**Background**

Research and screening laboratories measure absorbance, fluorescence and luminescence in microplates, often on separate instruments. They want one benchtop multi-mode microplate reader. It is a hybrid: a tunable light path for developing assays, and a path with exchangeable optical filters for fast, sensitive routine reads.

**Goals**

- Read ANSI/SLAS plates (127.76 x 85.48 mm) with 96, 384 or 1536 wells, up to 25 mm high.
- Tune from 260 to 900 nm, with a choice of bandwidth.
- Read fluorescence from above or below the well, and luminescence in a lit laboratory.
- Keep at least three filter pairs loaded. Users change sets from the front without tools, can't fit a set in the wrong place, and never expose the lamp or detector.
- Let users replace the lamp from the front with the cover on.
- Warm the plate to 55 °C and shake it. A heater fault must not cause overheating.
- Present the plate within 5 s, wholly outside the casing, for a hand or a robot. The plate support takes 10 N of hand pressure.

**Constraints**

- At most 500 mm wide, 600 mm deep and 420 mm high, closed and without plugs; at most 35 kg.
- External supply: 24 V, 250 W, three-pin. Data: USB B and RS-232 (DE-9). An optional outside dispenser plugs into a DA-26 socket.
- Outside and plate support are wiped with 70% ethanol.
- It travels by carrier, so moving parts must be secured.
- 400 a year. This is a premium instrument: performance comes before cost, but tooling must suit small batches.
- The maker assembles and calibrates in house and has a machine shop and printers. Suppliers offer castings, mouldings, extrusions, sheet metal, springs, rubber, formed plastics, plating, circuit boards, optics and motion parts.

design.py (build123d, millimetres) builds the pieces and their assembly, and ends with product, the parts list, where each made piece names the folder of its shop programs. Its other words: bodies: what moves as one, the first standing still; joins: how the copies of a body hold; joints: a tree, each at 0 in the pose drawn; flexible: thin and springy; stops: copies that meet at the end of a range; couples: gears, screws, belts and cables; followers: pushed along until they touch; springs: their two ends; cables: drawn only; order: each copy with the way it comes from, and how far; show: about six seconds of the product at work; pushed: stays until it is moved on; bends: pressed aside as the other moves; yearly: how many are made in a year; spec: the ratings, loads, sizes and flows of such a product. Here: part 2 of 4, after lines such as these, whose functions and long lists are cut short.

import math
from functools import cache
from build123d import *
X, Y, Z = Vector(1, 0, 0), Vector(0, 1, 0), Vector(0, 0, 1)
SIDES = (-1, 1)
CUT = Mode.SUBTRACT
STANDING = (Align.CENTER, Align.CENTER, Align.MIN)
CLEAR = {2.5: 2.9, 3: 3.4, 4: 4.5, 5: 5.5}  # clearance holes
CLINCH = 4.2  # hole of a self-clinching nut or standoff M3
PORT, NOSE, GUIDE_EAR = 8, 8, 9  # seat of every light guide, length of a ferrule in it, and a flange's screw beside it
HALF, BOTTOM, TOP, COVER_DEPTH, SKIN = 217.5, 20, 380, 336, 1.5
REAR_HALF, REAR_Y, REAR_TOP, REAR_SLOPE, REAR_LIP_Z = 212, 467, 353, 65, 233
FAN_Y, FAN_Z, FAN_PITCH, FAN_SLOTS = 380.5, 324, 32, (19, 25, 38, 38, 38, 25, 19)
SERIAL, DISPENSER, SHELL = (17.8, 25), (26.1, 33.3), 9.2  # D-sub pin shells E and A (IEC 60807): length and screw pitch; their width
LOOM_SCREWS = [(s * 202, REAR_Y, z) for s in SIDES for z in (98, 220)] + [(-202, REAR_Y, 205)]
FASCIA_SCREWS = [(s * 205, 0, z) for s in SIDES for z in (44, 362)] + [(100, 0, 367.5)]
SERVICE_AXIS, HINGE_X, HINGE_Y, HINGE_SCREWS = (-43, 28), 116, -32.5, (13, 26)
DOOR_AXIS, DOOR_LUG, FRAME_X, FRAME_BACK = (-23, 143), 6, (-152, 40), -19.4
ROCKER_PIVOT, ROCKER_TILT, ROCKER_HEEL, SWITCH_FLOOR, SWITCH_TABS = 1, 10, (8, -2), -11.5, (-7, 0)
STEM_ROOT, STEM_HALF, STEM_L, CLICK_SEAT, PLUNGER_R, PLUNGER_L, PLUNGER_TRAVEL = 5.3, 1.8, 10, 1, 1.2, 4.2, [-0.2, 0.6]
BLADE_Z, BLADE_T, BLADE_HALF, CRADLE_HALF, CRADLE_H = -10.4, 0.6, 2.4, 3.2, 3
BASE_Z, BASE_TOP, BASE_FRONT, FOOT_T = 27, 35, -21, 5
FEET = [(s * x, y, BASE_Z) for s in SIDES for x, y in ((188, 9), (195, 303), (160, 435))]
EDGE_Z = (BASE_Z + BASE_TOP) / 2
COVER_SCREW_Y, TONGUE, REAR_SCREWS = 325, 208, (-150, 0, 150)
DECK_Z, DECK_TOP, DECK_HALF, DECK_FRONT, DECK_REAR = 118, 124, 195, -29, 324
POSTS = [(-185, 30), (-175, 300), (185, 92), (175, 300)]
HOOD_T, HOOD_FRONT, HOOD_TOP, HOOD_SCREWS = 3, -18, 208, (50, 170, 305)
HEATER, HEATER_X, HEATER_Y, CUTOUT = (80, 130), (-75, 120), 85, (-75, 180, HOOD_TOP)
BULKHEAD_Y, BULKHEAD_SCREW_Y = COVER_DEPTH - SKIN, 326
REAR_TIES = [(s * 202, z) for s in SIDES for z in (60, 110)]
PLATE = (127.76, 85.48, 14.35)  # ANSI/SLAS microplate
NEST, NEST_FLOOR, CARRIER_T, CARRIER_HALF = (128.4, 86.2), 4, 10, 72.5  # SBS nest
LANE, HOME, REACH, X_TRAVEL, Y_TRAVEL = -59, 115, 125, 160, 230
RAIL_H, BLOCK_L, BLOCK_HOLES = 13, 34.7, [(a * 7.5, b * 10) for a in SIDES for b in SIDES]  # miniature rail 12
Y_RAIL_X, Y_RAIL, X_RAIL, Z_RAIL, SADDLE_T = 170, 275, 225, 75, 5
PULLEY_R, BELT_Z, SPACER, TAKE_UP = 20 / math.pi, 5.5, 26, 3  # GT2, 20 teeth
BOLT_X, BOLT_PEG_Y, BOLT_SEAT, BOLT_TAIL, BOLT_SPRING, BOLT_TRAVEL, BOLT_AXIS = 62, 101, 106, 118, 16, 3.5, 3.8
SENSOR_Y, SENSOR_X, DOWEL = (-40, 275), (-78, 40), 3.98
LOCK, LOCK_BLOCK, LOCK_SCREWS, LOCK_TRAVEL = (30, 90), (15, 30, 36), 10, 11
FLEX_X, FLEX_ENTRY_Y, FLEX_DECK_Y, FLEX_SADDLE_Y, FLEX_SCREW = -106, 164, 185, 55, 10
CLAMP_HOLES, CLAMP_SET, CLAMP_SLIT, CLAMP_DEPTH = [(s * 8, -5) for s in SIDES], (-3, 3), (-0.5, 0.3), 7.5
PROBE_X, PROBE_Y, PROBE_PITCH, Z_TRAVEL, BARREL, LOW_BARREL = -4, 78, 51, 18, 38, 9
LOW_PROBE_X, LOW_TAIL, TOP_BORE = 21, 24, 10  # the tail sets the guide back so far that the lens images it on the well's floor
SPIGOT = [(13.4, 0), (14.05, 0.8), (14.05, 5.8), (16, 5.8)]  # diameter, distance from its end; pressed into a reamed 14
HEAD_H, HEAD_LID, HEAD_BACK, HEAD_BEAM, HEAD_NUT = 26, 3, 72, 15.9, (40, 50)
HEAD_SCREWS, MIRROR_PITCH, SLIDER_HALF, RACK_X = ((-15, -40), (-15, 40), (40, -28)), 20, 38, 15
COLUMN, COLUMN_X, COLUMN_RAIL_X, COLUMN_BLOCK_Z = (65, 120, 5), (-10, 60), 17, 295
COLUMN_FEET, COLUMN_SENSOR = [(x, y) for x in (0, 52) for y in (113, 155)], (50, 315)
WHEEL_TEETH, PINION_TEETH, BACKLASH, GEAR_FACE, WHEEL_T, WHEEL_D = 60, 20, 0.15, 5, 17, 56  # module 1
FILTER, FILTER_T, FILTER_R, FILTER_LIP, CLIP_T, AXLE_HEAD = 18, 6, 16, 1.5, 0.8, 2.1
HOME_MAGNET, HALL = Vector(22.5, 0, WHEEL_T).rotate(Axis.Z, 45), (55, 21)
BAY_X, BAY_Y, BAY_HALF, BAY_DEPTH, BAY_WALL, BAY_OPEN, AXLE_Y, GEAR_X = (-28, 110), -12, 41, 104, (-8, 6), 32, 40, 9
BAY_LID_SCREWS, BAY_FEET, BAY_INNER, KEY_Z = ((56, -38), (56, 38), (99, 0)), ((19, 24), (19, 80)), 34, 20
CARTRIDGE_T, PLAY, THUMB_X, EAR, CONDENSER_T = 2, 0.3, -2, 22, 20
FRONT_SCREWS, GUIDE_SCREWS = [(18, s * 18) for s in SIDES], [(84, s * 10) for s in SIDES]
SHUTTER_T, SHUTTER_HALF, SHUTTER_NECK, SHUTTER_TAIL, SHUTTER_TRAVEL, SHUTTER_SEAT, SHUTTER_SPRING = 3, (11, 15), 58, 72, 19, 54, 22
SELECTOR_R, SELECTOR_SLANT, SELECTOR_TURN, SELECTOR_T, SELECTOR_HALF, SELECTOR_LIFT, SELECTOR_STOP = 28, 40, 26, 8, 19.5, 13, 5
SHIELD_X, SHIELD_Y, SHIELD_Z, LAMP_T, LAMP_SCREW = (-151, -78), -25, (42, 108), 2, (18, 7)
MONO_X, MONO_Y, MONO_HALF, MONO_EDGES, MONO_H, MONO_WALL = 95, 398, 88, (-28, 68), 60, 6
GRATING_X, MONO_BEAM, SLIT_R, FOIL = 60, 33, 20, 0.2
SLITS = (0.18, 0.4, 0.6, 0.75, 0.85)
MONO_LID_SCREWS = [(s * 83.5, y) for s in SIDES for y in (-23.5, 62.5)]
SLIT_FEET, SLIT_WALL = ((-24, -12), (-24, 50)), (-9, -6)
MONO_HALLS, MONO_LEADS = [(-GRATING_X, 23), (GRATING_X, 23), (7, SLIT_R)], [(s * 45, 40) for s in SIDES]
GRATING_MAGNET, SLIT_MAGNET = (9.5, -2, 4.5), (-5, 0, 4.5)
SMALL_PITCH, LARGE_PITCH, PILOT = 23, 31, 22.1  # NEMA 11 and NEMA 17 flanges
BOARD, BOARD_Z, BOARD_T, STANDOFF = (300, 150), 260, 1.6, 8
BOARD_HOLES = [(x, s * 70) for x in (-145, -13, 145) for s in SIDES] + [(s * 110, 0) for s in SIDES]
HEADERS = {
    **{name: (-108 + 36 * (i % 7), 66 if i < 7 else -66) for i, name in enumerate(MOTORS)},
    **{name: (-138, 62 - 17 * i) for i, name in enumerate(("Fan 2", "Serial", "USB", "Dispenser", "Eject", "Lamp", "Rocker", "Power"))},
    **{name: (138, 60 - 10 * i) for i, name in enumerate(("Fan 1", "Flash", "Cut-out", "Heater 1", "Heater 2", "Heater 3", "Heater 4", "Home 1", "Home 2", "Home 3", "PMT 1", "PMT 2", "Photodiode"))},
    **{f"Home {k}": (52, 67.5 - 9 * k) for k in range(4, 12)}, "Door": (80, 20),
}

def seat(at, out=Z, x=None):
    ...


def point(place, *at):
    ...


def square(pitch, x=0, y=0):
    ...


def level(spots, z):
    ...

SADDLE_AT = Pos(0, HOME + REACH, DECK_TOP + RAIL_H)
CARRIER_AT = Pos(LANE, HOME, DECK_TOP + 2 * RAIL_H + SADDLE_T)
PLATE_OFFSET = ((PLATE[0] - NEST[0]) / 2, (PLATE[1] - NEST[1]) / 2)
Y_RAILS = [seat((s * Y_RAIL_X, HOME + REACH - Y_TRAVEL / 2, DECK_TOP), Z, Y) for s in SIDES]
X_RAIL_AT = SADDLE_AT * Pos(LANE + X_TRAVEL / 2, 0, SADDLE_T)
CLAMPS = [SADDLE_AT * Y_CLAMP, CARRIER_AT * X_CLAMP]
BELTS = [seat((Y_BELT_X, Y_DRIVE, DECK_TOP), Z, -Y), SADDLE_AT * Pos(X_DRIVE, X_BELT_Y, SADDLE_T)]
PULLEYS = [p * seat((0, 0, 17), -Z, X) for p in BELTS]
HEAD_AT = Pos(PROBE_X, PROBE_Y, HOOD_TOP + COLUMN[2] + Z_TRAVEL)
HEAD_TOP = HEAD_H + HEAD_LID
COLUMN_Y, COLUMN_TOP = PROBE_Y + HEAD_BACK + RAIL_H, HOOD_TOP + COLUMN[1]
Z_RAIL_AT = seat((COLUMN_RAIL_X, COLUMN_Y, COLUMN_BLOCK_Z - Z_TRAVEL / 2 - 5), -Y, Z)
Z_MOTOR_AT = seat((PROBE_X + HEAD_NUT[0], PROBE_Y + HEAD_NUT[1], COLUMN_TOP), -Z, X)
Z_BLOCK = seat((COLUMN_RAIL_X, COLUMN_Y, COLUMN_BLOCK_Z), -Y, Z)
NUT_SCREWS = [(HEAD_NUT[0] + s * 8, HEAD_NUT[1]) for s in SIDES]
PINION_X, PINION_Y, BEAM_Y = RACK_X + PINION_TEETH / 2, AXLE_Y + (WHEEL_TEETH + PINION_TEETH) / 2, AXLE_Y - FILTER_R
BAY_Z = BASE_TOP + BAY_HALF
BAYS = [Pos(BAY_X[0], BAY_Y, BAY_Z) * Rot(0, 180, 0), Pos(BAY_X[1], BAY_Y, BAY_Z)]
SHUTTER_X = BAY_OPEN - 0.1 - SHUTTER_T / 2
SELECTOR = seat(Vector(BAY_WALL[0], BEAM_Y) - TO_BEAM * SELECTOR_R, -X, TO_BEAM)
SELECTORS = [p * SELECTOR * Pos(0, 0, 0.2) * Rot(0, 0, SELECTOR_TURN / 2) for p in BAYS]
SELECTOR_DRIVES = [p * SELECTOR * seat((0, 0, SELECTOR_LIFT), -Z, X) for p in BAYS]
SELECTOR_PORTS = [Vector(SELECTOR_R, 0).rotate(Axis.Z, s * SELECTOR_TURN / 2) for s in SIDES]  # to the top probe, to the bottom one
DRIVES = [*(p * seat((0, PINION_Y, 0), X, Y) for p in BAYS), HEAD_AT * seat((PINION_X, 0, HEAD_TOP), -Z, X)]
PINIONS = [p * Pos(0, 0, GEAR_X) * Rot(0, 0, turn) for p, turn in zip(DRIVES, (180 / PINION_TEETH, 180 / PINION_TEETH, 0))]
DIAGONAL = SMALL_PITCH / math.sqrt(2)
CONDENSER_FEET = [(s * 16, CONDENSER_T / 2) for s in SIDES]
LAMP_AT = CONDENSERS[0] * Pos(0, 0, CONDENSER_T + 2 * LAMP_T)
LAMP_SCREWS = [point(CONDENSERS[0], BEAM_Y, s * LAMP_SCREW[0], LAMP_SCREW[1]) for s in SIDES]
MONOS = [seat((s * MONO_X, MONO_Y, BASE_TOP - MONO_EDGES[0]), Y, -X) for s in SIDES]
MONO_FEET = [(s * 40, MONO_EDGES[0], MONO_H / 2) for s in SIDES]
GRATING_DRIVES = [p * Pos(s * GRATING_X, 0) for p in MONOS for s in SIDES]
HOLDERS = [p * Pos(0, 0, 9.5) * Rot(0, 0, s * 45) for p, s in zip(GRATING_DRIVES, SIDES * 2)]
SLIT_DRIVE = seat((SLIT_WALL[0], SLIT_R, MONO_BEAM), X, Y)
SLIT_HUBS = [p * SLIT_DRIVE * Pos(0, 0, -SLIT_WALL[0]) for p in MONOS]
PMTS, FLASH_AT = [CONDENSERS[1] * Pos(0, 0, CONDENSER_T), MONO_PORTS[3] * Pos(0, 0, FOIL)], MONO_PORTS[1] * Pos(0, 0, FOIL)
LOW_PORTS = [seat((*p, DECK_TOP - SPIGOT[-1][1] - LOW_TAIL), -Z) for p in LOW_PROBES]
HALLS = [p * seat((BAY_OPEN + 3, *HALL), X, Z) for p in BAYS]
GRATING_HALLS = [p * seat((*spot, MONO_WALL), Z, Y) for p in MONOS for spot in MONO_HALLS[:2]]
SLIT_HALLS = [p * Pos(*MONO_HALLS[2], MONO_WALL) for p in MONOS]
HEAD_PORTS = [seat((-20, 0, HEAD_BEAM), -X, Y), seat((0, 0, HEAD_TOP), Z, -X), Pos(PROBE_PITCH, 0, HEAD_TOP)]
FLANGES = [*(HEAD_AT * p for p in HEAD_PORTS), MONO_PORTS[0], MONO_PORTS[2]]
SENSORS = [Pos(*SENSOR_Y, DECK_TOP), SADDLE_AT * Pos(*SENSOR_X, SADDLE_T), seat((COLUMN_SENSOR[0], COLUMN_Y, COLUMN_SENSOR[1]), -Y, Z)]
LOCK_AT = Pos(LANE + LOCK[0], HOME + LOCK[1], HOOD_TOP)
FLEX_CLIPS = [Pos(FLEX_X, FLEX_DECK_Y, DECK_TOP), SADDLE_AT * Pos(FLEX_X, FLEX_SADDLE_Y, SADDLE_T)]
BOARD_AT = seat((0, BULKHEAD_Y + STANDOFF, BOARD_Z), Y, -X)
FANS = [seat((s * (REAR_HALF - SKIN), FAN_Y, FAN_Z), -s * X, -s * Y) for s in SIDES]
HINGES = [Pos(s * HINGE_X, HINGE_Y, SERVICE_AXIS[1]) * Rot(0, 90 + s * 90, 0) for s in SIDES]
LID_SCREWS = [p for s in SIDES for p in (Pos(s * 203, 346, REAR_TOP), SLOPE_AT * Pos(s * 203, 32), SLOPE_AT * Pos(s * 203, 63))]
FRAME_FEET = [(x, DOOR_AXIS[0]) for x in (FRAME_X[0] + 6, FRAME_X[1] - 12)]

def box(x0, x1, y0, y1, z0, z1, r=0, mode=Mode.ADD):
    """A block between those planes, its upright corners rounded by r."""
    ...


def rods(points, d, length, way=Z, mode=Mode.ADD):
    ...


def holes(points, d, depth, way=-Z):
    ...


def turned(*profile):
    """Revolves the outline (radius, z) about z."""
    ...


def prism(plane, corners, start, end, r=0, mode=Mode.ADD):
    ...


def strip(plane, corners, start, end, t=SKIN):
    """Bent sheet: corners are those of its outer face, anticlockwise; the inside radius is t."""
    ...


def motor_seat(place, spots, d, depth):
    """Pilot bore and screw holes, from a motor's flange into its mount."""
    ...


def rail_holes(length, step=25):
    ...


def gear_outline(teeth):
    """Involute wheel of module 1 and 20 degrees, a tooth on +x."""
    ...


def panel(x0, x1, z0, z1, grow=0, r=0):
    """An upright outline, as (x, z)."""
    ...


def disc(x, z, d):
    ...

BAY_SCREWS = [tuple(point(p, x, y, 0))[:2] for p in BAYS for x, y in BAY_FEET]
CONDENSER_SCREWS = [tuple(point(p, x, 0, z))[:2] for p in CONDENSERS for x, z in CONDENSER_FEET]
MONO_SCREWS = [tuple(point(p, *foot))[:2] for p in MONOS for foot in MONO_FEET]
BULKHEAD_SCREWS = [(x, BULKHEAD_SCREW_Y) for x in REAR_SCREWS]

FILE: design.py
def make_lock_block():  # for shipping, its screw is run down through the hatch into the homed carrier
    wide, long, high = LOCK_BLOCK
    with BuildPart() as block:
        box(-wide / 2, wide / 2, -long / 2, long / 2, -high, 0)
        holes([(0, s * LOCK_SCREWS, 0) for s in SIDES], 4, 12)
        holes([(0, 0, 0)], 5, high)
        holes([(0, 0, 0)], CLEAR[5], high - 14)
    return block.part


def make_bolt():  # its slanted nose pushes the plate's corner into the datum walls
    corner = sum(PLATE_OFFSET) + (PLATE[0] + PLATE[1]) / 2 - 3.18 * (2 - math.sqrt(2)) - BOLT_X
    with BuildPart() as bolt:
        prism(Plane.XY, [(-4.9, corner + 4.9), (3.5, corner - 3.5), (4.9, corner - 3.5), (4.9, BOLT_TAIL), (-4.9, BOLT_TAIL)], 0, 8)
        chamfer(bolt.edges().filter_by(Axis.Z).group_by(Axis.Y)[-1], 1.6)
        holes([(0, BOLT_PEG_Y, 8)], 3, 8)
        holes([(0, BOLT_TAIL, BOLT_AXIS)], 4.3, BOLT_TAIL - BOLT_SEAT, -Y)
    return bolt.part


def make_bolt_peg():  # it meets the chamber's sill as the carrier runs out
    with BuildPart() as peg:
        turned((1.6, 0), (4, 0), (4, 5), (2.5, 5), (2.5, 5.2 + NEST_FLOOR), (1.6, 5.2 + NEST_FLOOR))
    return peg.part


def make_bolt_spring():  # a compression spring, its turns drawn as a sleeve
    with BuildPart() as spring:
        turned((1.6, 0), (2, 0), (2, BOLT_SPRING), (1.6, BOLT_SPRING))
    return spring.part


def make_belt_clamp(slit=True):  # each end of the belt lies in five tooth gaps, and a set screw keeps it there
    with BuildPart() as clamp:
        box(-12, 12, -9, 3.5, -12, 0)
        holes([(x, CLAMP_SLIT[1] + 0.1, -12) for x in range(-9, 10, 2)], 1.3, CLAMP_DEPTH, Z)
        holes(level(CLAMP_HOLES, 0), 3, 12)
        if slit:
            box(-12, 12, *CLAMP_SLIT, -12, CLAMP_DEPTH - 12, mode=CUT)
            holes([(x, -9, -7.5) for x in CLAMP_SET], 3, 9 + CLAMP_SLIT[0], Y)
    return clamp.part


# Filter optics

def make_filter_bay():
    selector_screws = [point(SELECTOR, 0, s * DIAGONAL, BAY_WALL[0] - BAY_WALL[1]) for s in SIDES]
    with BuildPart() as bay:
        box(BAY_WALL[0], BAY_OPEN, 0, BAY_DEPTH, -BAY_HALF, BAY_HALF)
        extrude(Plane.YZ.offset(BAY_OPEN) * panel(-10, BAY_DEPTH - 10, -BAY_INNER, BAY_INNER, r=7), BAY_WALL[1] - BAY_OPEN, dir=X, mode=CUT)
        extrude(Plane.YZ.offset(BAY_WALL[1]) * panel(-10, AXLE_Y + 6, -4, 4, r=3.5), -2.5, dir=X, mode=CUT)  # room for the axle's screw
        holes([(BAY_WALL[0], PINION_Y, 0)], 40, -BAY_WALL[0], X)
        motor_seat(seat((0, PINION_Y, 0), X, Y), [(0, s * DIAGONAL) for s in SIDES], 2.5, BAY_WALL[1])
        holes([(BAY_WALL[0], BEAM_Y, 0)], PORT + 2, BAY_WALL[1] - BAY_WALL[0], X)
        holes([SELECTOR.position], 6, 8, X)
        holes(selector_screws, CLEAR[2.5], BAY_WALL[1] - BAY_WALL[0], -X)
        holes(selector_screws, 5, 4, -X)
        holes([(THUMB_X, 0, 0)], 3, 9, Y)
        holes([(THUMB_X, 0, s * KEY_Z) for s in SIDES], DOWEL, 7, Y)  # the upper one takes the key pin
        holes([(BAY_OPEN, y, z) for y, z in BAY_LID_SCREWS], 3, 8, -X)
        for s in SIDES:
            holes([(x, y, s * BAY_HALF) for x, y in BAY_FEET], 3, 6, -s * Z)
    return bay.part


def make_selector():  # it swings the top or the bottom probe's guide before the filter and shuts the other off; its shoulders stop on the motor's spacers
    shoulder, end = DIAGONAL * math.sin(math.radians(SELECTOR_TURN / 2)) + SELECTOR_STOP / 2, SELECTOR_R + 10
    half = [(-7, 7), (shoulder, 7), (shoulder, SELECTOR_HALF), (end, SELECTOR_HALF)]
    with BuildPart() as arm:
        prism(Plane.XY, half + [(x, -y) for x, y in half[::-1]], 0, SELECTOR_T, 3.1)
        holes([(0, 0, 0)], 5, SELECTOR_T, Z)
        holes([(0, 0, SELECTOR_T / 2)], 3, 7, -X)
        holes(SELECTOR_PORTS, PORT, SELECTOR_T, Z)
        for s, port in zip(SIDES, SELECTOR_PORTS):
            holes([port + SELECTOR_T / 2 * Z], 3, SELECTOR_HALF, s * Y)
    return arm.part


def make_selector_spacer():
    with BuildPart() as spacer:
        turned((1.5, 0), (SELECTOR_STOP / 2, 0), (SELECTOR_STOP / 2, SELECTOR_LIFT), (1.5, SELECTOR_LIFT))
    return spacer.part


def make_bay_lid():
    with BuildPart() as lid:
        extrude(Plane.YZ.offset(BAY_OPEN) * panel(0, BAY_DEPTH, -BAY_HALF, BAY_HALF, r=2), 3, dir=X)
        holes([(BAY_OPEN, BEAM_Y, 0)], 16, 3, X)
        holes([(BAY_OPEN, y, z) for y, z in (*BAY_LID_SCREWS, *GUIDE_SCREWS, HALL)], CLEAR[3], 3, X)
    return lid.part


def make_shutter_guide():  # it stands 0.3 from the wheel, so that light passes only through a filter
    face, (neck, tail) = GEAR_X + WHEEL_T + PLAY, (h + 0.25 for h in SHUTTER_HALF)
    lid = Plane.YZ.offset(BAY_OPEN)
    with BuildPart() as guide:
        extrude(lid * panel(1, 90, -17.5, 17.5), face - BAY_OPEN, dir=X)
        for y, half in ((-5, neck), (SHUTTER_NECK - SHUTTER_TRAVEL, tail)):
            extrude(lid * panel(y, SHUTTER_SEAT + SHUTTER_SPRING, -half, half, r=2.1), -SHUTTER_T - 0.2, dir=X, mode=CUT)
        holes([(face, BEAM_Y, 0)], FILTER - 3, BAY_OPEN - face, X)
        holes([(face, y, z) for y, z in GUIDE_SCREWS], 3, BAY_OPEN - face, X)
    return guide.part


def make_shutter():  # the cartridge holds it open; let go, it shuts the lid's hole and pushes the cartridge out
    (neck, tail), side = SHUTTER_HALF, Plane.YZ.offset(SHUTTER_X)
    with BuildPart() as shutter:
        with BuildSketch(side):
            add(panel(0, SHUTTER_TAIL, -neck, neck, r=1))
            add(panel(SHUTTER_NECK, SHUTTER_TAIL, -tail, tail, r=2.2))
            add(panel(SHUTTER_SEAT, SHUTTER_TAIL, -1.7, 1.7), mode=CUT)
            add(disc(BEAM_Y, 0, FILTER - 2), mode=CUT)
        extrude(amount=SHUTTER_T / 2, both=True)
    return shutter.part


def make_shutter_spring():  # a compression spring, its turns drawn as a sleeve
    with BuildPart() as spring:
        turned((1.2, 0), (1.5, 0), (1.5, SHUTTER_SPRING), (1.2, SHUTTER_SPRING))
    return spring.part


def make_cartridge():
    t, web, half = CARTRIDGE_T, BAY_WALL[1] + PLAY, BAY_INNER - PLAY
    with BuildPart() as bracket:
        strip(Plane.XZ, [(BAY_OPEN - PLAY, half), (web, half), (web, -half), (BAY_OPEN - PLAY, -half)], -3 * t, -62, t)
        strip(Plane.XY, [(web, 12), (web, 0), (GEAR_X + WHEEL_T - 1, 0)], -26, 26, t)
        holes([(x, 0, z) for x, z in FRONT_SCREWS], CLEAR[3], t, Y)
        holes([(web, AXLE_Y, 0)], CLEAR[3], t, X)
        holes([(web, BEAM_Y, 0)], 20, t, X)  # a finger pushes the filter out through it
    return bracket.part


def make_cartridge_plate():  # it laps the bay's mouth all round; in the wrong bay its key hole lies at the bottom
    with BuildPart() as plate:
        extrude(Plane.XZ * panel(BAY_WALL[0], BAY_OPEN + 1.5, -BAY_INNER - 2, BAY_INNER + 2, r=1.5), CARTRIDGE_T / 2, both=True)
        holes([(THUMB_X, -CARTRIDGE_T / 2, 0)], CLEAR[3], CARTRIDGE_T, Y)
        holes([(THUMB_X, -CARTRIDGE_T / 2, KEY_Z)], 5, CARTRIDGE_T, Y)
        holes([(x, -CARTRIDGE_T / 2, z) for x, z in FRONT_SCREWS], 3, CARTRIDGE_T, Y)
    return plate.part


def make_filter_wheel():
    seats = [Vector(FILTER_R, 0, WHEEL_T).rotate(Axis.Z, 90 * k) for k in range(4)]
    with BuildPart() as wheel:
        extrude(gear_outline(WHEEL_TEETH), GEAR_FACE, dir=Z)
        rods([(0, 0, 0)], WHEEL_D, WHEEL_T)
        holes([(0, 0, WHEEL_T)], 6, WHEEL_T)
        holes([(0, 0, WHEEL_T)], 9.5, AXLE_HEAD)
        holes(seats, FILTER + 1.5, WHEEL_T - FILTER_LIP - FILTER_T - 2)  # pushed 2, the clip comes free
        holes(seats, FILTER + 0.1, WHEEL_T - FILTER_LIP)
        holes(seats, FILTER - 2, WHEEL_T)
        holes([HOME_MAGNET], 6.1, 3)
    return wheel.part


def make_axle():
    root, head = BAY_WALL[1] + PLAY + CARTRIDGE_T - GEAR_X, WHEEL_T - AXLE_HEAD + 0.1
    with BuildPart() as axle:
        turned((1.5, root), (2.97, root), (2.97, head), (4.5, head), (4.5, head + 1.9), (0, head + 1.9), (0, root + 9), (1.5, root + 9))
    return axle.part


def make_filter_clip():  # cut 0.5 over its seat, it springs out with some 40 N in all and holds 6
    with BuildPart() as clip:
        turned((8.1, 0), (FILTER / 2 + 0.3, 0), (FILTER / 2 + 0.3, CLIP_T), (8.1, CLIP_T))
        box(0, FILTER, -2, 2, 0, CLIP_T, mode=CUT)
    return clip.part


def make_pinion():
    with BuildPart() as pinion:
        extrude(gear_outline(PINION_TEETH), GEAR_FACE, dir=Z)
        rods([(0, 0, 0)], 14, 12)
        holes([(0, 0, 12)], 5, 12)
        holes([(0, 0, 8.5)], 3, 7, X)
    return pinion.part


def make_condenser():
    with BuildPart() as block:
        box(-BEAM_Y, BEAM_Y, -BAY_HALF, 36, 0, CONDENSER_T)
        holes([(0, 0, CONDENSER_T)], 20.1, 14)
        holes([(0, 0, CONDENSER_T)], 17, CONDENSER_T)
        holes([(0, s * EAR, CONDENSER_T) for s in SIDES], 3, 8)
        holes([(x, -BAY_HALF, z) for x, z in CONDENSER_FEET], 3, 9, Y)
        holes([(BEAM_Y, s * LAMP_SCREW[0], LAMP_SCREW[1]) for s in SIDES], 3, 8, -X)
    return block.part


def make_lamp_bracket():  # two screws at the front free the shield, and the lamp comes out on this through the window
    x, front = LAMP_AT.position.X, BAY_Y - LAMP_T
    with BuildPart() as bracket:
        strip(Plane.XY, [(x, BAY_Y + 2 * BEAM_Y - 2), (x, front), (LAMP_SCREWS[0].X + 6, front)], BAY_Z - 28, BAY_Z + 28, LAMP_T)
        holes([LAMP_AT.position], 26, LAMP_T, X)
        holes([point(LAMP_AT, 0, s * EAR, 0) for s in SIDES], 3, LAMP_T, X)
        holes(LAMP_SCREWS, CLEAR[3], LAMP_T, -Y)
    return bracket.part


def make_lamp_shield():
    (x0, x1), (low, top), back = SHIELD_X, SHIELD_Z, BAY_Y - LAMP_T
    with BuildPart() as shield:
        strip(Plane.XY, [(x0, 30), (x0, SHIELD_Y), (x1, SHIELD_Y), (x1, SHIELD_Y + 6)], low, top - 2 * SKIN)
        strip(Plane.XY, [(LAMP_SCREWS[0].X + 6, back), (x1 - SKIN, back), (x1 - SKIN, back - 6)], low, top - 2 * SKIN)
        strip(Plane.YZ, [(SHIELD_Y + 20, top), (SHIELD_Y, top), (SHIELD_Y, top - 12)], x0 + 6, x1 - 22)
        holes([p - LAMP_T * Y for p in LAMP_SCREWS], CLEAR[3], SKIN, -Y)
    return shield.part


# Top probe

def make_column():
    deep, high, t = COLUMN
    back = COLUMN_Y + t
    with BuildPart() as column:
        box(*COLUMN_X, back - deep, back, HOOD_TOP, COLUMN_TOP)
        box(*COLUMN_X, back - deep, COLUMN_Y, HOOD_TOP + t, COLUMN_TOP - t, mode=CUT)
        holes(level(COLUMN_FEET, HOOD_TOP), 4, t, Z)
        holes([point(Z_RAIL_AT, *h, 0) for h in rail_holes(Z_RAIL)], 3, t, Y)
        holes([SENSORS[2].position], CLEAR[3], t, Y)
        motor_seat(Z_MOTOR_AT, square(LARGE_PITCH), 3, t)
    return column.part


HEAD_OUTLINE = [(-20, -64), (26, -64), (66, -14), (66, 64), (-20, 64)]


def make_head():
    end, floor = SLIDER_HALF + MIRROR_PITCH, HEAD_BEAM - 10.1
    with BuildPart() as head:
        prism(Plane.XY, HEAD_OUTLINE, 0, HEAD_H, 4)
        box(-10.1, RACK_X + 1.1, -end, end, floor, HEAD_H, 3.5, CUT)
        holes([(PINION_X, 0, HEAD_H)], 24, HEAD_H - floor)
        holes([(PINION_X, s * DIAGONAL, HEAD_H) for s in SIDES], 5.5, 3.5)
        holes(level([(0, 0), (PROBE_PITCH, 0)], HEAD_H), 14, HEAD_H)
        holes(level([HEAD_NUT], HEAD_H), 11, HEAD_H)
        holes(level([*HEAD_SCREWS, *NUT_SCREWS], HEAD_H), 3, 8)
        holes([HEAD_PORTS[0].position], PORT, 10, X)
        holes([point(HEAD_PORTS[0], GUIDE_EAR, 0, 0)], 3, 6, X)
    return head.part


def make_head_lid():
    t, top = HEAD_LID, COLUMN_TOP - COLUMN[2] - HEAD_AT.position.Z
    with BuildPart() as lid:
        prism(Plane.XY, HEAD_OUTLINE, HEAD_H, HEAD_TOP)
        strip(Plane.YZ, [(40, HEAD_H), (HEAD_BACK, HEAD_H), (HEAD_BACK, top)], -20, 66, t)
        holes([p.position for p in HEAD_PORTS[1:]], PORT, t)
        holes([point(p, GUIDE_EAR, 0, 0) for p in HEAD_PORTS[1:]], 3, t)
        holes(level([HEAD_NUT], HEAD_TOP), 10.4, t)
        holes(level([*HEAD_SCREWS, *NUT_SCREWS], HEAD_TOP), CLEAR[3], t)
        motor_seat(seat((PINION_X, 0, HEAD_TOP), -Z, X), [(0, s * DIAGONAL) for s in SIDES], 2.5, t)
        holes([point(HEAD_AT.inverse() * Z_BLOCK, *h, RAIL_H) for h in BLOCK_HOLES], CLEAR[3], t, -Y)
    return lid.part


def make_slider(teeth=True, slanted=True):
    seat_line, flank = math.sqrt(2), math.tan(math.radians(20))
    with BuildPart() as slider:
        box(-10, RACK_X + 1, -SLIDER_HALF, SLIDER_HALF, -10, 10, 4)
        if slanted:
            prism(Plane.XZ, [(seat_line - 10, 10), (seat_line + 10, -10), (-10, -10), (-10, 10)], -30, 30, mode=CUT)
        holes([(0, k * MIRROR_PITCH, 10) for k in (-1, 0, 1)], 11, 20)
        for k in range(-9, 10) if teeth else ():
            gap = [(RACK_X + up, k * math.pi + s * (math.pi / 4 + BACKLASH / 2 + up * flank)) for s, up in ((1, 1), (1, -1.25), (-1, -1.25), (-1, 1))]
            prism(Plane.XY, gap, -10, 10, mode=CUT)
    return slider.part


def barrel_outside(tail=0):
    return SPIGOT[:1] * bool(tail) + [(d, z + tail) for d, z in SPIGOT]


def make_barrel(length, tail=0):
    bore, end = (PORT if tail else TOP_BORE) / 2, SPIGOT[-1][1] + tail
    with BuildPart() as barrel:
        turned((bore, -end), *[(d / 2, z - end) for d, z in barrel_outside(tail)], (8, length), (6.05, length), (6.05, length - 6), (bore, length - 6))
        if tail:
            holes([(0, 0, NOSE / 2 - end)], 3, 8, Y)
    return barrel.part


# Monochromators

def make_mono_box():
    y0, y1 = MONO_EDGES
    with BuildPart() as housing:
        box(-MONO_HALF, MONO_HALF, y0, y1, 0, MONO_H, 3)
        box(MONO_WALL - MONO_HALF, MONO_HALF - MONO_WALL, y0 + MONO_WALL, y1 - 8, MONO_WALL, MONO_H, 11, CUT)
        for s in SIDES:
            motor_seat(Pos(s * GRATING_X, 0), [(0, k * DIAGONAL) for k in SIDES], 2.5, MONO_WALL)
            holes([(s * GRATING_X, y1, MONO_BEAM)], PORT, 8, -Y)
        holes([(GRATING_X, y1, MONO_BEAM + s * EAR) for s in SIDES], 3, 8, -Y)
        holes(level(MONO_LID_SCREWS, MONO_H), 3, 8)
        holes(level(SLIT_FEET, MONO_WALL), 3, MONO_WALL)
        holes([(-GRATING_X - GUIDE_EAR, y1, MONO_BEAM)], 3, 6, -Y)
        holes(level(MONO_HALLS, MONO_WALL), CLEAR[3], MONO_WALL)
        holes(level(MONO_LEADS, MONO_WALL), 6, MONO_WALL)  # the leads are potted here
        holes(MONO_FEET, 3, MONO_WALL, Y)
    return housing.part


def make_mono_lid():
    with BuildPart() as lid:
        box(-MONO_HALF, MONO_HALF, *MONO_EDGES, MONO_H, MONO_H + SKIN, 3)
        holes(level(MONO_LID_SCREWS, MONO_H), CLEAR[3], SKIN, Z)
    return lid.part


def make_partition():  # the bead of black silicone that seals it all round is left off
    x0, x1 = SLIT_WALL
    with BuildPart() as wall:
        strip(Plane.XZ, [(x0 - 21, MONO_WALL), (x1, MONO_WALL), (x1, MONO_H - 0.5)], -MONO_EDGES[0] - MONO_WALL - 0.5, 8.5 - MONO_EDGES[1], x1 - x0)
        motor_seat(SLIT_DRIVE, square(SMALL_PITCH)[1:3], 2.5, x1 - x0)
        holes([(x0, 0, MONO_BEAM)], 6, x1 - x0, X)
        holes(level(SLIT_FEET, MONO_WALL), CLEAR[3], x1 - x0, Z)
    return wall.part


def make_slit_wheel():  # three sets of slits: one open, two behind order-sorting filters
    with BuildPart() as wheel:
        with BuildSketch():
            Circle(SLIT_R + 5)
            Circle(4.05, mode=CUT)
            for k, width in enumerate(SLITS):
                with PolarLocations(SLIT_R, 3, 180 + 24 * k):
                    Rectangle(width, 6, mode=CUT)
        extrude(amount=-FOIL)
    return wheel.part


def make_slit_plate():
    with BuildPart() as plate:
        box(-12, 12, -EAR - 4, EAR + 4, 0, FOIL, 2)
        box(-SLITS[-1] / 2, SLITS[-1] / 2, -3, 3, 0, FOIL, mode=CUT)
        holes([(0, s * EAR, FOIL) for s in SIDES], 3.2, FOIL)
    return plate.part


def make_slit_hub():
    with BuildPart() as hub:
        turned((2.5, -1), (4, -1), (4, 0), (7, 0), (7, 9), (2.5, 9))
        holes([(0, 0, 4.5)], 3, 7, X)
        holes([SLIT_MAGNET], 6.1, 3, -X)
    return hub.part


def make_grating_holder():  # the grating's face lies on the motor's axis
    with BuildPart() as holder:
        box(-12.5, 12.5, -11, 7, 0, 11)
        box(-12.5, 12.5, -11, -6, 11, 36)
        holes([(0, 0, 11)], 5, 11)
        holes([(0, 0, 5.5)], 3, 7, Y)
        holes([GRATING_MAGNET], 6.1, 3, X)
    return holder.part


def make_board():
    with BuildPart() as board:
        box(-BOARD[0] / 2, BOARD[0] / 2, -BOARD[1] / 2, BOARD[1] / 2, 0, BOARD_T)
        holes(level(BOARD_HOLES, BOARD_T), 3.2, BOARD_T)
        holes([(x + 3, y + s * 6.2, BOARD_T) for x, y in map(HEADERS.get, ("Power", "Rocker")) for s in SIDES], 3, BOARD_T)  # pegs of the Mega-Fit headers
    return board.part


# Bought parts

@cache
def make_screw(name):
    kind, size = name.split()
    d, length = map(float, size.lstrip("M").split("x"))
    r = d / 2
    with BuildPart() as screw:
        if kind == "ISO4026":
            rods([(0, 0, 0)], d, length, -Z)
            top, key = 0, r
        elif kind == "ISO4762":
            head = {2.5: 2.25, 3: 2.75, 4: 3.5}[d]
            turned((0, -length), (r, -length), (r, 0), (head, 0), (head, d), (0, d))
            top, key = d, 0.8 * d
        else:
            top, key = (0.55 if kind == "ISO7380" else 0.8) * d, 0.65 * d
            turned((0, -length), (r, -length), (r, 0), (0.95 * d, 0), (0.95 * d, 0.3 * top), (0.8 * d, 0.7 * top), (r, top), (0, top))
        with BuildSketch(Plane.XY.offset(top)):
            if kind in ("ISO7045", "TAPPING"):
                Rectangle(d, 0.2 * d)
                Rectangle(0.2 * d, d)
            else:
                RegularPolygon(key / 2, 6, major_radius=False)
        extrude(amount=-0.45 * d, mode=CUT)
    return screw.part


def make_ring(bore, outside, z0, z1):
    with BuildPart() as ring:
        turned((bore / 2, z0), (outside / 2, z0), (outside / 2, z1), (bore / 2, z1))
    return ring.part


def make_nut(bore, flats, high):
    with BuildPart() as nut:
        with BuildSketch():
            RegularPolygon(flats / 2, 6, major_radius=False)
            Circle(bore / 2, mode=CUT)
        extrude(amount=high)
    return nut.part


def make_clinch_nut():
    with BuildPart() as nut:
        turned((1.5, -0.9), (CLINCH / 2, -0.9), (CLINCH / 2, 0), (3.15, 0), (3.15, 1.5), (1.5, 1.5))
    return nut.part


def make_dome_nut():
    with BuildPart() as nut:
        add(make_nut(3, 5.5, 2.4))
        rods([(0, 0, 2.4)], 5.2, 3.6)
        fillet(nut.edges().sort_by(Axis.Z)[-1], 2.4)
        holes([(0, 0, 0)], 3, 4.4, Z)
    return nut.part


def make_thumbscrew():
    with BuildPart() as screw:
        turned((0, -8), (1.5, -8), (1.5, 0), (3, 0), (3, 5), (6, 5), (6, 7.2), (5.7, 7.5), (0, 7.5))
        holes([Vector(6, 0, 7.5).rotate(Axis.Z, a) for a in range(0, 360, 15)], 0.6, 2.5)
    return screw.part


def make_lock_screw():  # its knurl is left off
    with BuildPart() as screw:
        turned((0, -50), (1.8, -50), (2.5, -49.3), (2.5, 0), (5, 0), (5, 7.5), (10, 7.5), (10, 11.5), (0, 11.5))
    return screw.part


def make_flex_clip():
    with BuildPart() as clip:
        box(-8, FLEX_SCREW + 4, -4, 4, 0, 4.5, 1)
        box(-6, 6, -4, 4, 0, 2.6, mode=CUT)
        holes([(FLEX_SCREW, 0, 4.5)], CLEAR[3], 4.5)
    return clip.part


def make_tie_mount():  # the looms are tied to these
    with BuildPart() as mount:
        box(-4, 4, -4, 4, 0, 10)
        box(-4, 4, -2, 2, 7, 8.5, mode=CUT)
        holes([(0, 0, 0)], 3, 6, Z)
    return mount.part


def make_shoulder_screw(length):
    with BuildPart() as screw:
        turned((0, -7), (1.5, -7), (1.5, 0), (2, 0), (2, length), (3.5, length), (3.5, length + 3), (0, length + 3))
        with BuildSketch(Plane.XY.offset(length + 3)):
            RegularPolygon(1, 6, major_radius=False)
        extrude(amount=-1.5, mode=CUT)
    return screw.part


def make_jack_screw():
    with BuildPart() as screw:
        add(make_nut(2.8, 4.7, 4.8))
        rods([(0, 0, 0.5)], 3, 6, -Z)
    return screw.part


def make_foot():
    with BuildPart() as foot:
        turned((0, -FOOT_T), (7, -FOOT_T), (8, 1 - FOOT_T), (8, 0), (2.5, 0), (2.5, 7), (0, 7))
    return foot.part


def make_bumper():
    with BuildPart() as bumper:
        turned((0, -8), (7.5, -8), (9, 0), (0, 0))
    return bumper.part


def make_grommet(t):  # the leads are tied at it and potted in black silicone, which is left off
    with BuildPart() as grommet:
        turned((7.5, -2), (10.3, -2), (11, 0), (10, 0), (10, t), (12, t), (12, t + 2), (7.5, t + 2))
    return grommet.part


def make_hole_plug():
    with BuildPart() as plug:
        turned((0, 1.5), (4.5, 1.5), (5, 1), (5, 0), (3.95, 0), (3.95, -SKIN), (4.35, -SKIN - 0.3), (3.8, -6), (3.1, -6), (3.1, 0), (0, 0))
    return plug.part


def make_motor(side, length, pitch, thread, deep, shaft=5):
    with BuildPart() as motor:
        with BuildSketch():
            Rectangle(side, side)
            chamfer(vertices(), 2.5 if side < 40 else 4.5)
        extrude(amount=-length)
        rods([(0, 0, 0)], 22, 2)
        holes(level(square(pitch), 0), thread, deep)
        holes([(0, 0, 2)], shaft + 0.1, 12)
    return motor.part


def make_shaft(length, flat=0):
    with BuildPart() as shaft:
        rods([(0, 0, -10)], 5, length + 10)
        if flat:
            box(2, 3, -3, 3, length - flat, length, mode=CUT)
    return shaft.part


def make_lead_nut():
    with BuildPart() as nut:
        turned((4, -11.5), (5.1, -11.5), (5.1, 0), (11, 0), (11, 3.5), (4, 3.5))
        holes([Vector(8, 0, 3.5).rotate(Axis.Z, 90 * k) for k in range(4)], 3.5, 3.5)
    return nut.part


def make_rail(length):
    with BuildPart() as rail:
        prism(Plane.YZ, [(s * y, z) for s in SIDES for y, z in ((6, 0), (6, 4.5), (5, 5.5), (6, 6.5), (6, 8))[::s]], -length / 2, length / 2)
        holes(level(rail_holes(length), 8), 3.5, 8)
        holes(level(rail_holes(length), 8), 6, 4.5)
    return rail.part


def make_rail_block():
    with BuildPart() as block:
        box(-BLOCK_L / 2, BLOCK_L / 2, -13.5, 13.5, 3, RAIL_H)
        prism(Plane.YZ, [(s * y, z) for s in SIDES for y, z in ((6.05, 0), (6.05, 4.5), (5.05, 5.5), (6.05, 6.5), (6.05, 8.05))[::s]], -BLOCK_L, BLOCK_L, mode=CUT)
        holes(level(BLOCK_HOLES, RAIL_H), 3, 3.5)
    return block.part


def make_pulley():  # its teeth and its second set screw are left off
    with BuildPart() as pulley:
        turned((2.5, 0), (8, 0), (8, 8), (6.11, 8), (6.11, 15), (8, 15), (8, 16), (2.5, 16))
        holes([(0, 0, 3.5)], 3, 8, X)
    return pulley.part


def make_idler():  # drawn in one with its shim
    with BuildPart() as idler:
        turned((2.03, 0.2), (3.5, 0.2), (3.5, 1.3), (9, 1.3), (9, 2), (6.11, 2), (6.11, 9), (9, 9), (9, 9.8), (2.03, 9.8))
    return idler.part


def make_belt(span):  # an open belt whose ends meet in the clamp; drawn closed and without teeth
    with BuildPart() as belt:
        with BuildSketch(Plane.XY.offset(BELT_Z)):
            with Locations((span / 2, 0)):
                SlotCenterToCenter(span, 2 * PULLEY_R + 0.75)
                SlotCenterToCenter(span, 12.22, mode=CUT)
        extrude(amount=3, both=True)
    return belt.part


def make_microplate():
    with BuildPart() as plate:
        box(-PLATE[0] / 2, PLATE[0] / 2, -PLATE[1] / 2, PLATE[1] / 2, 0, 2.41, 3.18)
        box(-62, 62, -41, 41, 2.41, PLATE[2], 2)
        box(-60.5, 60.5, -39.5, 39.5, 0, 2.5, mode=CUT)
        holes([(9 * i - 49.5, 9 * j - 31.5, PLATE[2]) for i in range(12) for j in range(8)], 6.6, 10.8)
    return plate.part


def make_lens(d, thick, edge):
    with BuildPart() as lens:
        with BuildSketch(Plane.XZ):
            with BuildLine():
                TangentArc((0, thick), (d / 2, edge), tangent=(1, 0))
                Polyline((d / 2, edge), (d / 2, 0), (0, 0), (0, thick))
            make_face()
        revolve(axis=Axis.Z)
    return lens.part


def make_order_filter():
    with BuildPart() as glass:
        with BuildSketch(Plane.XZ):
            with Locations((SLIT_R, 0.5)):
                Rectangle(6, 1)
        revolve(axis=Axis.Z, revolution_arc=118)
    return glass.part


def make_block(x, y, z):
    with BuildPart() as block:
        Box(x, y, z, align=STANDING)
    return block.part


def make_module(length, width, high):
    """A lamp or detector whose window lies over the origin, between two ears."""
    with BuildPart() as module:
        box(-14, length - 14, -width / 2, width / 2, 0, high, 2)
        box(-5, 5, -EAR - 4, EAR + 4, 0, 3, 2)
        holes([(0, s * EAR, 3) for s in SIDES], CLEAR[3], 3)
        holes([(0, 0, 0)], 8, 2, Z)
    return module.part


def make_halogen_lamp():
    with BuildPart() as lamp:
        box(-18, 18, -EAR - 4, EAR + 4, 0, 3, 3)
        turned((0, 3), (17.5, 3), (16.5, 10), (13, 18), (7, 24), (7, 38), (0, 38))
        holes([(0, s * EAR, 3) for s in SIDES], CLEAR[3], 3)
        holes([(0, 0, 0)], 26, 12, Z)
    return lamp.part


def make_ferrule():
    with BuildPart() as ferrule:
        turned((0, -NOSE), (PORT / 2 - 0.025, -NOSE), (PORT / 2 - 0.025, 0), (5, 0), (5, 12), (3.5, 18), (0, 18))
    return ferrule.part


def make_guide_flange():  # its ear sets a row of fibres parallel to the slits, within 1.5 degrees
    with BuildPart() as flange:
        turned((0, -3), (PORT / 2 - 0.025, -3), (PORT / 2 - 0.025, 0), (5, 0), (5, 12), (3.5, 18), (0, 18))
        box(0, GUIDE_EAR + 3.5, -3.5, 3.5, 0, 3.5, 2)
        holes([(GUIDE_EAR, 0, 3.5)], CLEAR[3], 3.5)
    return flange.part


def make_sensor():
    with BuildPart() as sensor:
        box(-4, 4, -6, 6, 0, 10)
        holes([(0, 0, 0)], 3, 6.5, Z)
    return sensor.part

def make_cutout():
    with BuildPart() as switch:
        rods([(0, 0, 0)], 16, 11)
        box(-3.5, 3.5, -15.5, 15.5, 0, 0.6, 3)
        holes([(0, s * 12, 1) for s in SIDES], CLEAR[3], 1)
    return switch.part


def make_fan_frame():
    with BuildPart() as frame:
        box(-20, 20, -20, 20, 0, 10, 3)
        holes([(0, 0, 10)], 37.4, 10)
        rods([(0, 0, 0)], 21, 2)
        with PolarLocations(14.5, 3):
            Box(10, 2, 2, align=STANDING)
        rods([(0, 0, 2)], 3, 6)
        holes(level(square(FAN_PITCH), 10), 3.5, 10)
    return frame.part


def make_fan_rotor():
    with BuildPart() as rotor:
        rods([(0, 0, 2.1)], 21, 7.4)
        with PolarLocations(13.8, 7):
            with Locations(Pos(0, 0, 6) * Rot(40, 0, 0)):
                Box(7.6, 8, 0.8)
        holes([(0, 0, 2)], 3.1, 6.1, Z)
    return rotor.part


def make_dsub(shell, pitch, rows, step, rise):
    with BuildPart() as socket:
        box(-pitch / 2 - 3, pitch / 2 + 3, -6.25, 6.25, -SKIN - 4, -SKIN, 1)
        box(-shell / 2, shell / 2, -5, 5, -SKIN - 12, -SKIN, 1)
        for inset, z, mode in ((0, -SKIN, Mode.ADD), (0.6, 1, CUT)):
            prism(Plane.XY, [(s * (shell / 2 - inset - k), y) for s in SIDES for k, y in ((1.4, inset - SHELL / 2), (0, SHELL / 2 - inset))[::s]], z, 4.5, 2, mode)
        rods([(step * (i - (rows[0] - 1 - k % 2) / 2), rise * ((len(rows) - 1) / 2 - k), 1) for k, n in enumerate(rows) for i in range(n)], 1, 3)
        holes([(s * pitch / 2, 0, -SKIN) for s in SIDES], 3, 4)
    return socket.part


def make_usb():
    with BuildPart() as socket:
        box(-7, 7, -6.5, 6.5, 0, 1, 0.5)
        box(-6, 6, -5.5, 5.5, -16, 0)
        for s in SIDES:
            prism(Plane.XZ, [(s * 6, -SKIN), (s * 6.5, -SKIN - 0.2), (s * 6, -7)], -2, 2)
        prism(Plane.XY, [(s * x, y) for s in SIDES for x, y in ((4.2, -3.9), (4.2, 2.3), (2.7, 3.9))[::s]], -8, 1, mode=CUT)
        box(-2.8, 2.8, -1.6, 1.6, -8, 0)
    return socket.part


def make_power_socket():
    with BuildPart() as socket:
        turned((0, -18), (8, -18), (8, -SKIN - 2), (12, -SKIN - 2), (12, -SKIN), (10, -SKIN), (10, 14), (7.5, 14), (7.5, 3), (0, 3))
        rods([Vector(3.5, 0, 3).rotate(Axis.Z, 60 + 120 * k) for k in range(3)], 2, 9)
    return socket.part


def make_rocker_housing():
    heel, rest, contact = (Vector(x, 0, z).rotate(Axis.Y, ROCKER_TILT) for x, z in (ROCKER_HEEL, (CRADLE_HALF + BLADE_T, 0), (-SWITCH_TABS[0], CRADLE_H - BLADE_T)))
    with BuildPart() as housing:
        box(-10.5, 10.5, -7.5, 7.5, 0, 2, 1)
        box(-9.45, 9.45, -6.35, 6.35, -12.5, 0)
        for s in SIDES:
            prism(Plane.XZ, [(s * 9.4, -0.8), (s * 10.15, -2.9), (s * 9.4, -8)], -2.8, 2.8)
        box(-8.45, 8.45, -5.65, 5.65, ROCKER_PIVOT + heel.Z, 2, mode=CUT)  # the rocker stops on this ledge at both ends
        box(-8.45, 8.45, -4, 4, SWITCH_FLOOR, 0, mode=CUT)
        holes([(0, -6.1, ROCKER_PIVOT)], 1.3, 12.2, Y)
        box(rest.X - 1, rest.X + 1, -4, 4, SWITCH_FLOOR, BLADE_Z + rest.Z)  # the open blade rests here
        for x, top in zip(SWITCH_TABS, (contact.Z, -0.4)):  # the outer terminal is the fixed contact, the middle one the blade's fulcrum
            box(x - 0.4, x + 0.4, -2.4, 2.4, -20, BLADE_Z + top)
        for s in SIDES:
            box(-1, 1, s * (BLADE_HALF + 0.1), s * 4, SWITCH_FLOOR, BLADE_Z + 1)
        holes([(0, -3.6, BLADE_Z)], 0.85, 7.2, Y)
    return housing.part


def make_rocker():
    x, z = ROCKER_HEEL
    with BuildPart() as rocker:
        prism(Plane.XZ, [(0, 1.3), (7.8, 2.7), (x, z), (-x, z), (-7.8, 2.7)], -5.5, 5.5)
        rods([(0, -6.05, 0)], 1.2, 12.1, Y)
        prism(Plane.XZ, [(STEM_ROOT, z), (STEM_HALF, -STEM_L), (-STEM_HALF, -STEM_L), (-STEM_ROOT, z)], -STEM_HALF, STEM_HALF)  # the stem guides the plunger
        holes([(0, 0, -CLICK_SEAT)], 2 * PLUNGER_R + 0.1, STEM_L)
    return rocker.part


def make_rocker_plunger():  # its spring presses it onto the contact blade
    with BuildPart() as plunger:
        rods([(0, 0, 0)], 2 * PLUNGER_R, PLUNGER_L - PLUNGER_R, -Z)
        with Locations((0, 0, PLUNGER_R - PLUNGER_L)):
            Sphere(PLUNGER_R)
    return plunger.part


def make_contact_blade():  # a cradle that tips over as the plunger crosses its fulcrum; the stem drives it by its sides if it sticks
    tip, side, arm = SWITCH_TABS[0], CRADLE_HALF + BLADE_T, CRADLE_H - BLADE_T
    with BuildPart() as blade:
        prism(Plane.XZ, [(tip, arm), (-side, arm), (-side, 0), (side, 0), (side, CRADLE_H), (tip, CRADLE_H)], -BLADE_HALF, BLADE_HALF)
        box(-CRADLE_HALF, CRADLE_HALF, -BLADE_HALF, BLADE_HALF, BLADE_T, CRADLE_H, mode=CUT)
        rods([(0, -3.5, 0)], 0.8, 7, Y)
    return blade.part


def make_button_body():
    with BuildPart() as body:
        turned((0, -18), (5, -18), (5, -12), (6, -12), (6, 0), (7, 0), (7, 1), (6.5, 1.5), (4.55, 1.5), (4.55, -4), (0, -4))
        for x in (-2.5, 2.5):
            box(x - 0.25, x + 0.25, -1, 1, -23, -18)
    return body.part


def seats(spots, z, out=Z, on=Pos()):
    return [on * seat((*p, z), out) for p in spots]


SCREWS = {  # those on the stage, in hubs and at pivots are set with thread locker, which is left off
    "Cover screw": ("ISO7045 M4x10", [seat((s * (HALF + 0.8), COVER_SCREW_Y, EDGE_Z), s * X) for s in SIDES]),
    "Fascia screw": ("ISO7380 M4x8", [seat((x, SKIN, z), Y) for x, _, z in FASCIA_SCREWS]),
    "Hinge screw": ("TAPPING 2.9x9.5", [p * seat((x, -SKIN, 0), -Y) for p in HINGES for x in HINGE_SCREWS]),
    "Rear lid screw": ("ISO7045 M3x6", LID_SCREWS),
    "Rear screw": ("ISO7380 M3x8", [seat((x, REAR_Y, EDGE_Z), Y) for x in REAR_SCREWS]),
    "Tie screw": ("ISO7380 M3x6", [seat((x, BULKHEAD_Y, z), -Y) for x, z in REAR_TIES]),
    "Fan screw": ("ISO7045 M3x14", [q for p in FANS for q in seats(square(FAN_PITCH), 10, on=p)]),
    "Board screw": ("ISO7380 M3x6", seats(BOARD_HOLES, BOARD_T, on=BOARD_AT)),
    "Post screw": ("ISO7380 M4x16", seats(POSTS, BASE_Z, -Z) + seats(POSTS, DECK_TOP)),
    "Base screw": ("ISO4762 M3x12", seats(BAY_SCREWS + CONDENSER_SCREWS + BULKHEAD_SCREWS + MONO_SCREWS, BASE_Z, -Z)),
    "Hood screw": ("ISO7380 M3x8", [seat((s * (DECK_HALF + HOOD_T), y, (DECK_Z + DECK_TOP) / 2), s * X) for s in SIDES for y in HOOD_SCREWS]),
    "Frame screw": ("ISO4762 M3x12", seats(FRAME_FEET, DECK_Z, -Z)),
    "Y rail screw": ("ISO4762 M3x8", [q for p in Y_RAILS for q in seats(rail_holes(Y_RAIL, 50), 3.5, on=p)]),
    "X rail screw": ("ISO4762 M3x8", seats(rail_holes(X_RAIL, 50), 3.5, on=X_RAIL_AT)),
    "Z rail screw": ("ISO4762 M3x8", seats(rail_holes(Z_RAIL), 3.5, on=Z_RAIL_AT)),
    "Saddle screw": ("ISO4762 M3x8", seats([(s * Y_RAIL_X + b, a) for s in SIDES for a, b in BLOCK_HOLES], SADDLE_T, on=SADDLE_AT)),
    "Carrier screw": ("ISO4762 M3x8", seats([(a, REACH + b) for a, b in BLOCK_HOLES], 5, on=CARRIER_AT)),
    "Clamp screw": ("ISO4762 M3x10", [q for p in CLAMPS for q in seats(CLAMP_HOLES, 5, on=p)]),
    "Belt screw": ("ISO4026 M3x8", [p * seat((x, -8.375, -7.5), -Y) for p in CLAMPS for x in CLAMP_SET]),
    "Y motor screw": ("ISO4762 M3x10", seats(square(LARGE_PITCH), 0.5, on=BELTS[0])),
    "X motor screw": ("ISO4762 M3x35", seats(square(LARGE_PITCH), -SADDLE_T - 0.5, -Z, BELTS[1])),
    "Z motor screw": ("ISO4762 M3x8", seats(square(LARGE_PITCH), COLUMN[2], on=Z_MOTOR_AT)),
    "Pulley screw": ("ISO4026 M3x5", [p * seat((7, 0, 3.5), X) for p in PULLEYS]),
    "Sensor screw": ("ISO4762 M3x10", [p * seat((0, 0, -t), -Z) for p, t in zip(SENSORS, (DECK_TOP - DECK_Z, SADDLE_T, COLUMN[2]))]),
    "Peg screw": ("ISO7380 M3x16", seats([(BOLT_X, BOLT_PEG_Y)], -5.2, -Z, CARRIER_AT)),
    "Rod screw": ("ISO4026 M3x5", [seat((FRAME_X[1] - 6, DOOR_AXIS[0] - 6.5, DOOR_AXIS[1]), -Y)]),
    "Column screw": ("ISO7380 M4x8", seats(COLUMN_FEET, HOOD_TOP - HOOD_T, -Z)),
    "Cutout screw": ("ISO7380 M3x4", seats([(0, s * 12) for s in SIDES], 0.6, on=Pos(CUTOUT))),
    "Head screw": ("ISO4762 M3x8", seats(HEAD_SCREWS, HEAD_TOP, on=HEAD_AT)),
    "Nut screw": ("ISO4762 M3x12", seats(NUT_SCREWS, HEAD_TOP + 3.5, on=HEAD_AT)),
    "Lift screw": ("ISO7380 M3x6", seats(BLOCK_HOLES, RAIL_H + HEAD_LID, on=Z_BLOCK)),
    "Bay lid screw": ("ISO7380 M3x8", [p * seat((BAY_OPEN + 3, y, z), X) for p in BAYS for y, z in BAY_LID_SCREWS]),
    "Hall screw": ("ISO7380 M3x8", [p * seat((0, 0, -3), -Z) for p in HALLS]),
    "Axle screw": ("ISO7380 M3x8", [p * seat((BAY_WALL[1] + PLAY, AXLE_Y, 0), -X) for p in BAYS]),
    "Long motor screw": ("ISO4762 M2.5x8", [q for p in DRIVES[:2] + GRATING_DRIVES for q in seats([(0, s * DIAGONAL) for s in SIDES], 6, on=p)]),
    "Short motor screw": ("ISO4762 M2.5x5", seats([(0, s * DIAGONAL) for s in SIDES], 3, on=DRIVES[2]) + [q for p in MONOS for q in seats(square(SMALL_PITCH)[1:3], 3, on=p * SLIT_DRIVE)]),
    "Hub screw": ("ISO4026 M3x4", [p * seat((6.5, 0, 8.5), X) for p in PINIONS] + [p * seat((6.5, 0, 4.5), X) for p in SLIT_HUBS] + [p * seat((0, 6, 5.5), Y) for p in HOLDERS]
                  + [p * seat((-6, 0, SELECTOR_T / 2), -X) for p in SELECTORS]),
    "Module screw": ("ISO4762 M3x8", [q for p in (PMTS[0], FLASH_AT, PMTS[1]) for q in seats([(0, s * EAR) for s in SIDES], 3, on=p)]),
    "Partition screw": ("ISO4762 M3x8", [q for p in MONOS for q in seats(SLIT_FEET, MONO_WALL + 3, on=p)]),
    "Mono lid screw": ("ISO7380 M3x6", [q for p in MONOS for q in seats(MONO_LID_SCREWS, MONO_H + SKIN, on=p)]),
    "Leg stud": ("ISO4026 M5x16", [Pos(p) * Pos(0, 0, 7) for p in FEET]),
    "Selector screw": ("ISO4762 M2.5x25", [q for p in SELECTOR_DRIVES for q in seats([(0, s * DIAGONAL) for s in SIDES], 23, on=p)]),
    "Ferrule screw": ("ISO4026 M3x8", [p * seat(port + Vector(0, s * (PORT / 2 + 7.975), SELECTOR_T / 2), s * Y) for p in SELECTORS for s, port in zip(SIDES, SELECTOR_PORTS)]),
    "Barrel screw": ("ISO4026 M3x4", [seat(p.position + Vector(0, PORT / 2 + 3.975, NOSE / 2), Y) for p in LOW_PORTS]),
    "Flange screw": ("ISO4762 M3x6", [p * Pos(GUIDE_EAR, 0, 3.5) for p in FLANGES]),
    "Shutter screw": ("ISO7380 M3x8", [p * seat((BAY_OPEN + 3, y, z), X) for p in BAYS for y, z in GUIDE_SCREWS]),
    "Plate screw": ("ISO7380 M3x4", [p * seat((x, CARTRIDGE_T, z), Y) for p in BAYS for x, z in FRONT_SCREWS]),
    "Lamp screw": ("ISO4762 M3x6", seats([(0, s * EAR) for s in SIDES], 3, on=LAMP_AT)),
    "Shield screw": ("ISO7045 M3x8", [seat(p - (LAMP_T + SKIN) * Y, -Y) for p in LAMP_SCREWS]),
    "Home screw": ("ISO4762 M3x10", [p * seat((0, 0, -MONO_WALL), -Z) for p in GRATING_HALLS + SLIT_HALLS]),
    "Block screw": ("ISO7380 M4x10", seats([(0, s * LOCK_SCREWS) for s in SIDES], 0, on=LOCK_AT)),
    "Loom screw": ("ISO7045 M3x6", [seat(p, Y) for p in LOOM_SCREWS]),
    "Clip screw": ("ISO7380 M3x8", [p * Pos(FLEX_SCREW, 0, 4.5) for p in FLEX_CLIPS]),
}


def at(places, piece):
    return [place * piece for place in places]


def screws(name):
    return at(SCREWS[name][1], make_screw(SCREWS[name][0]))
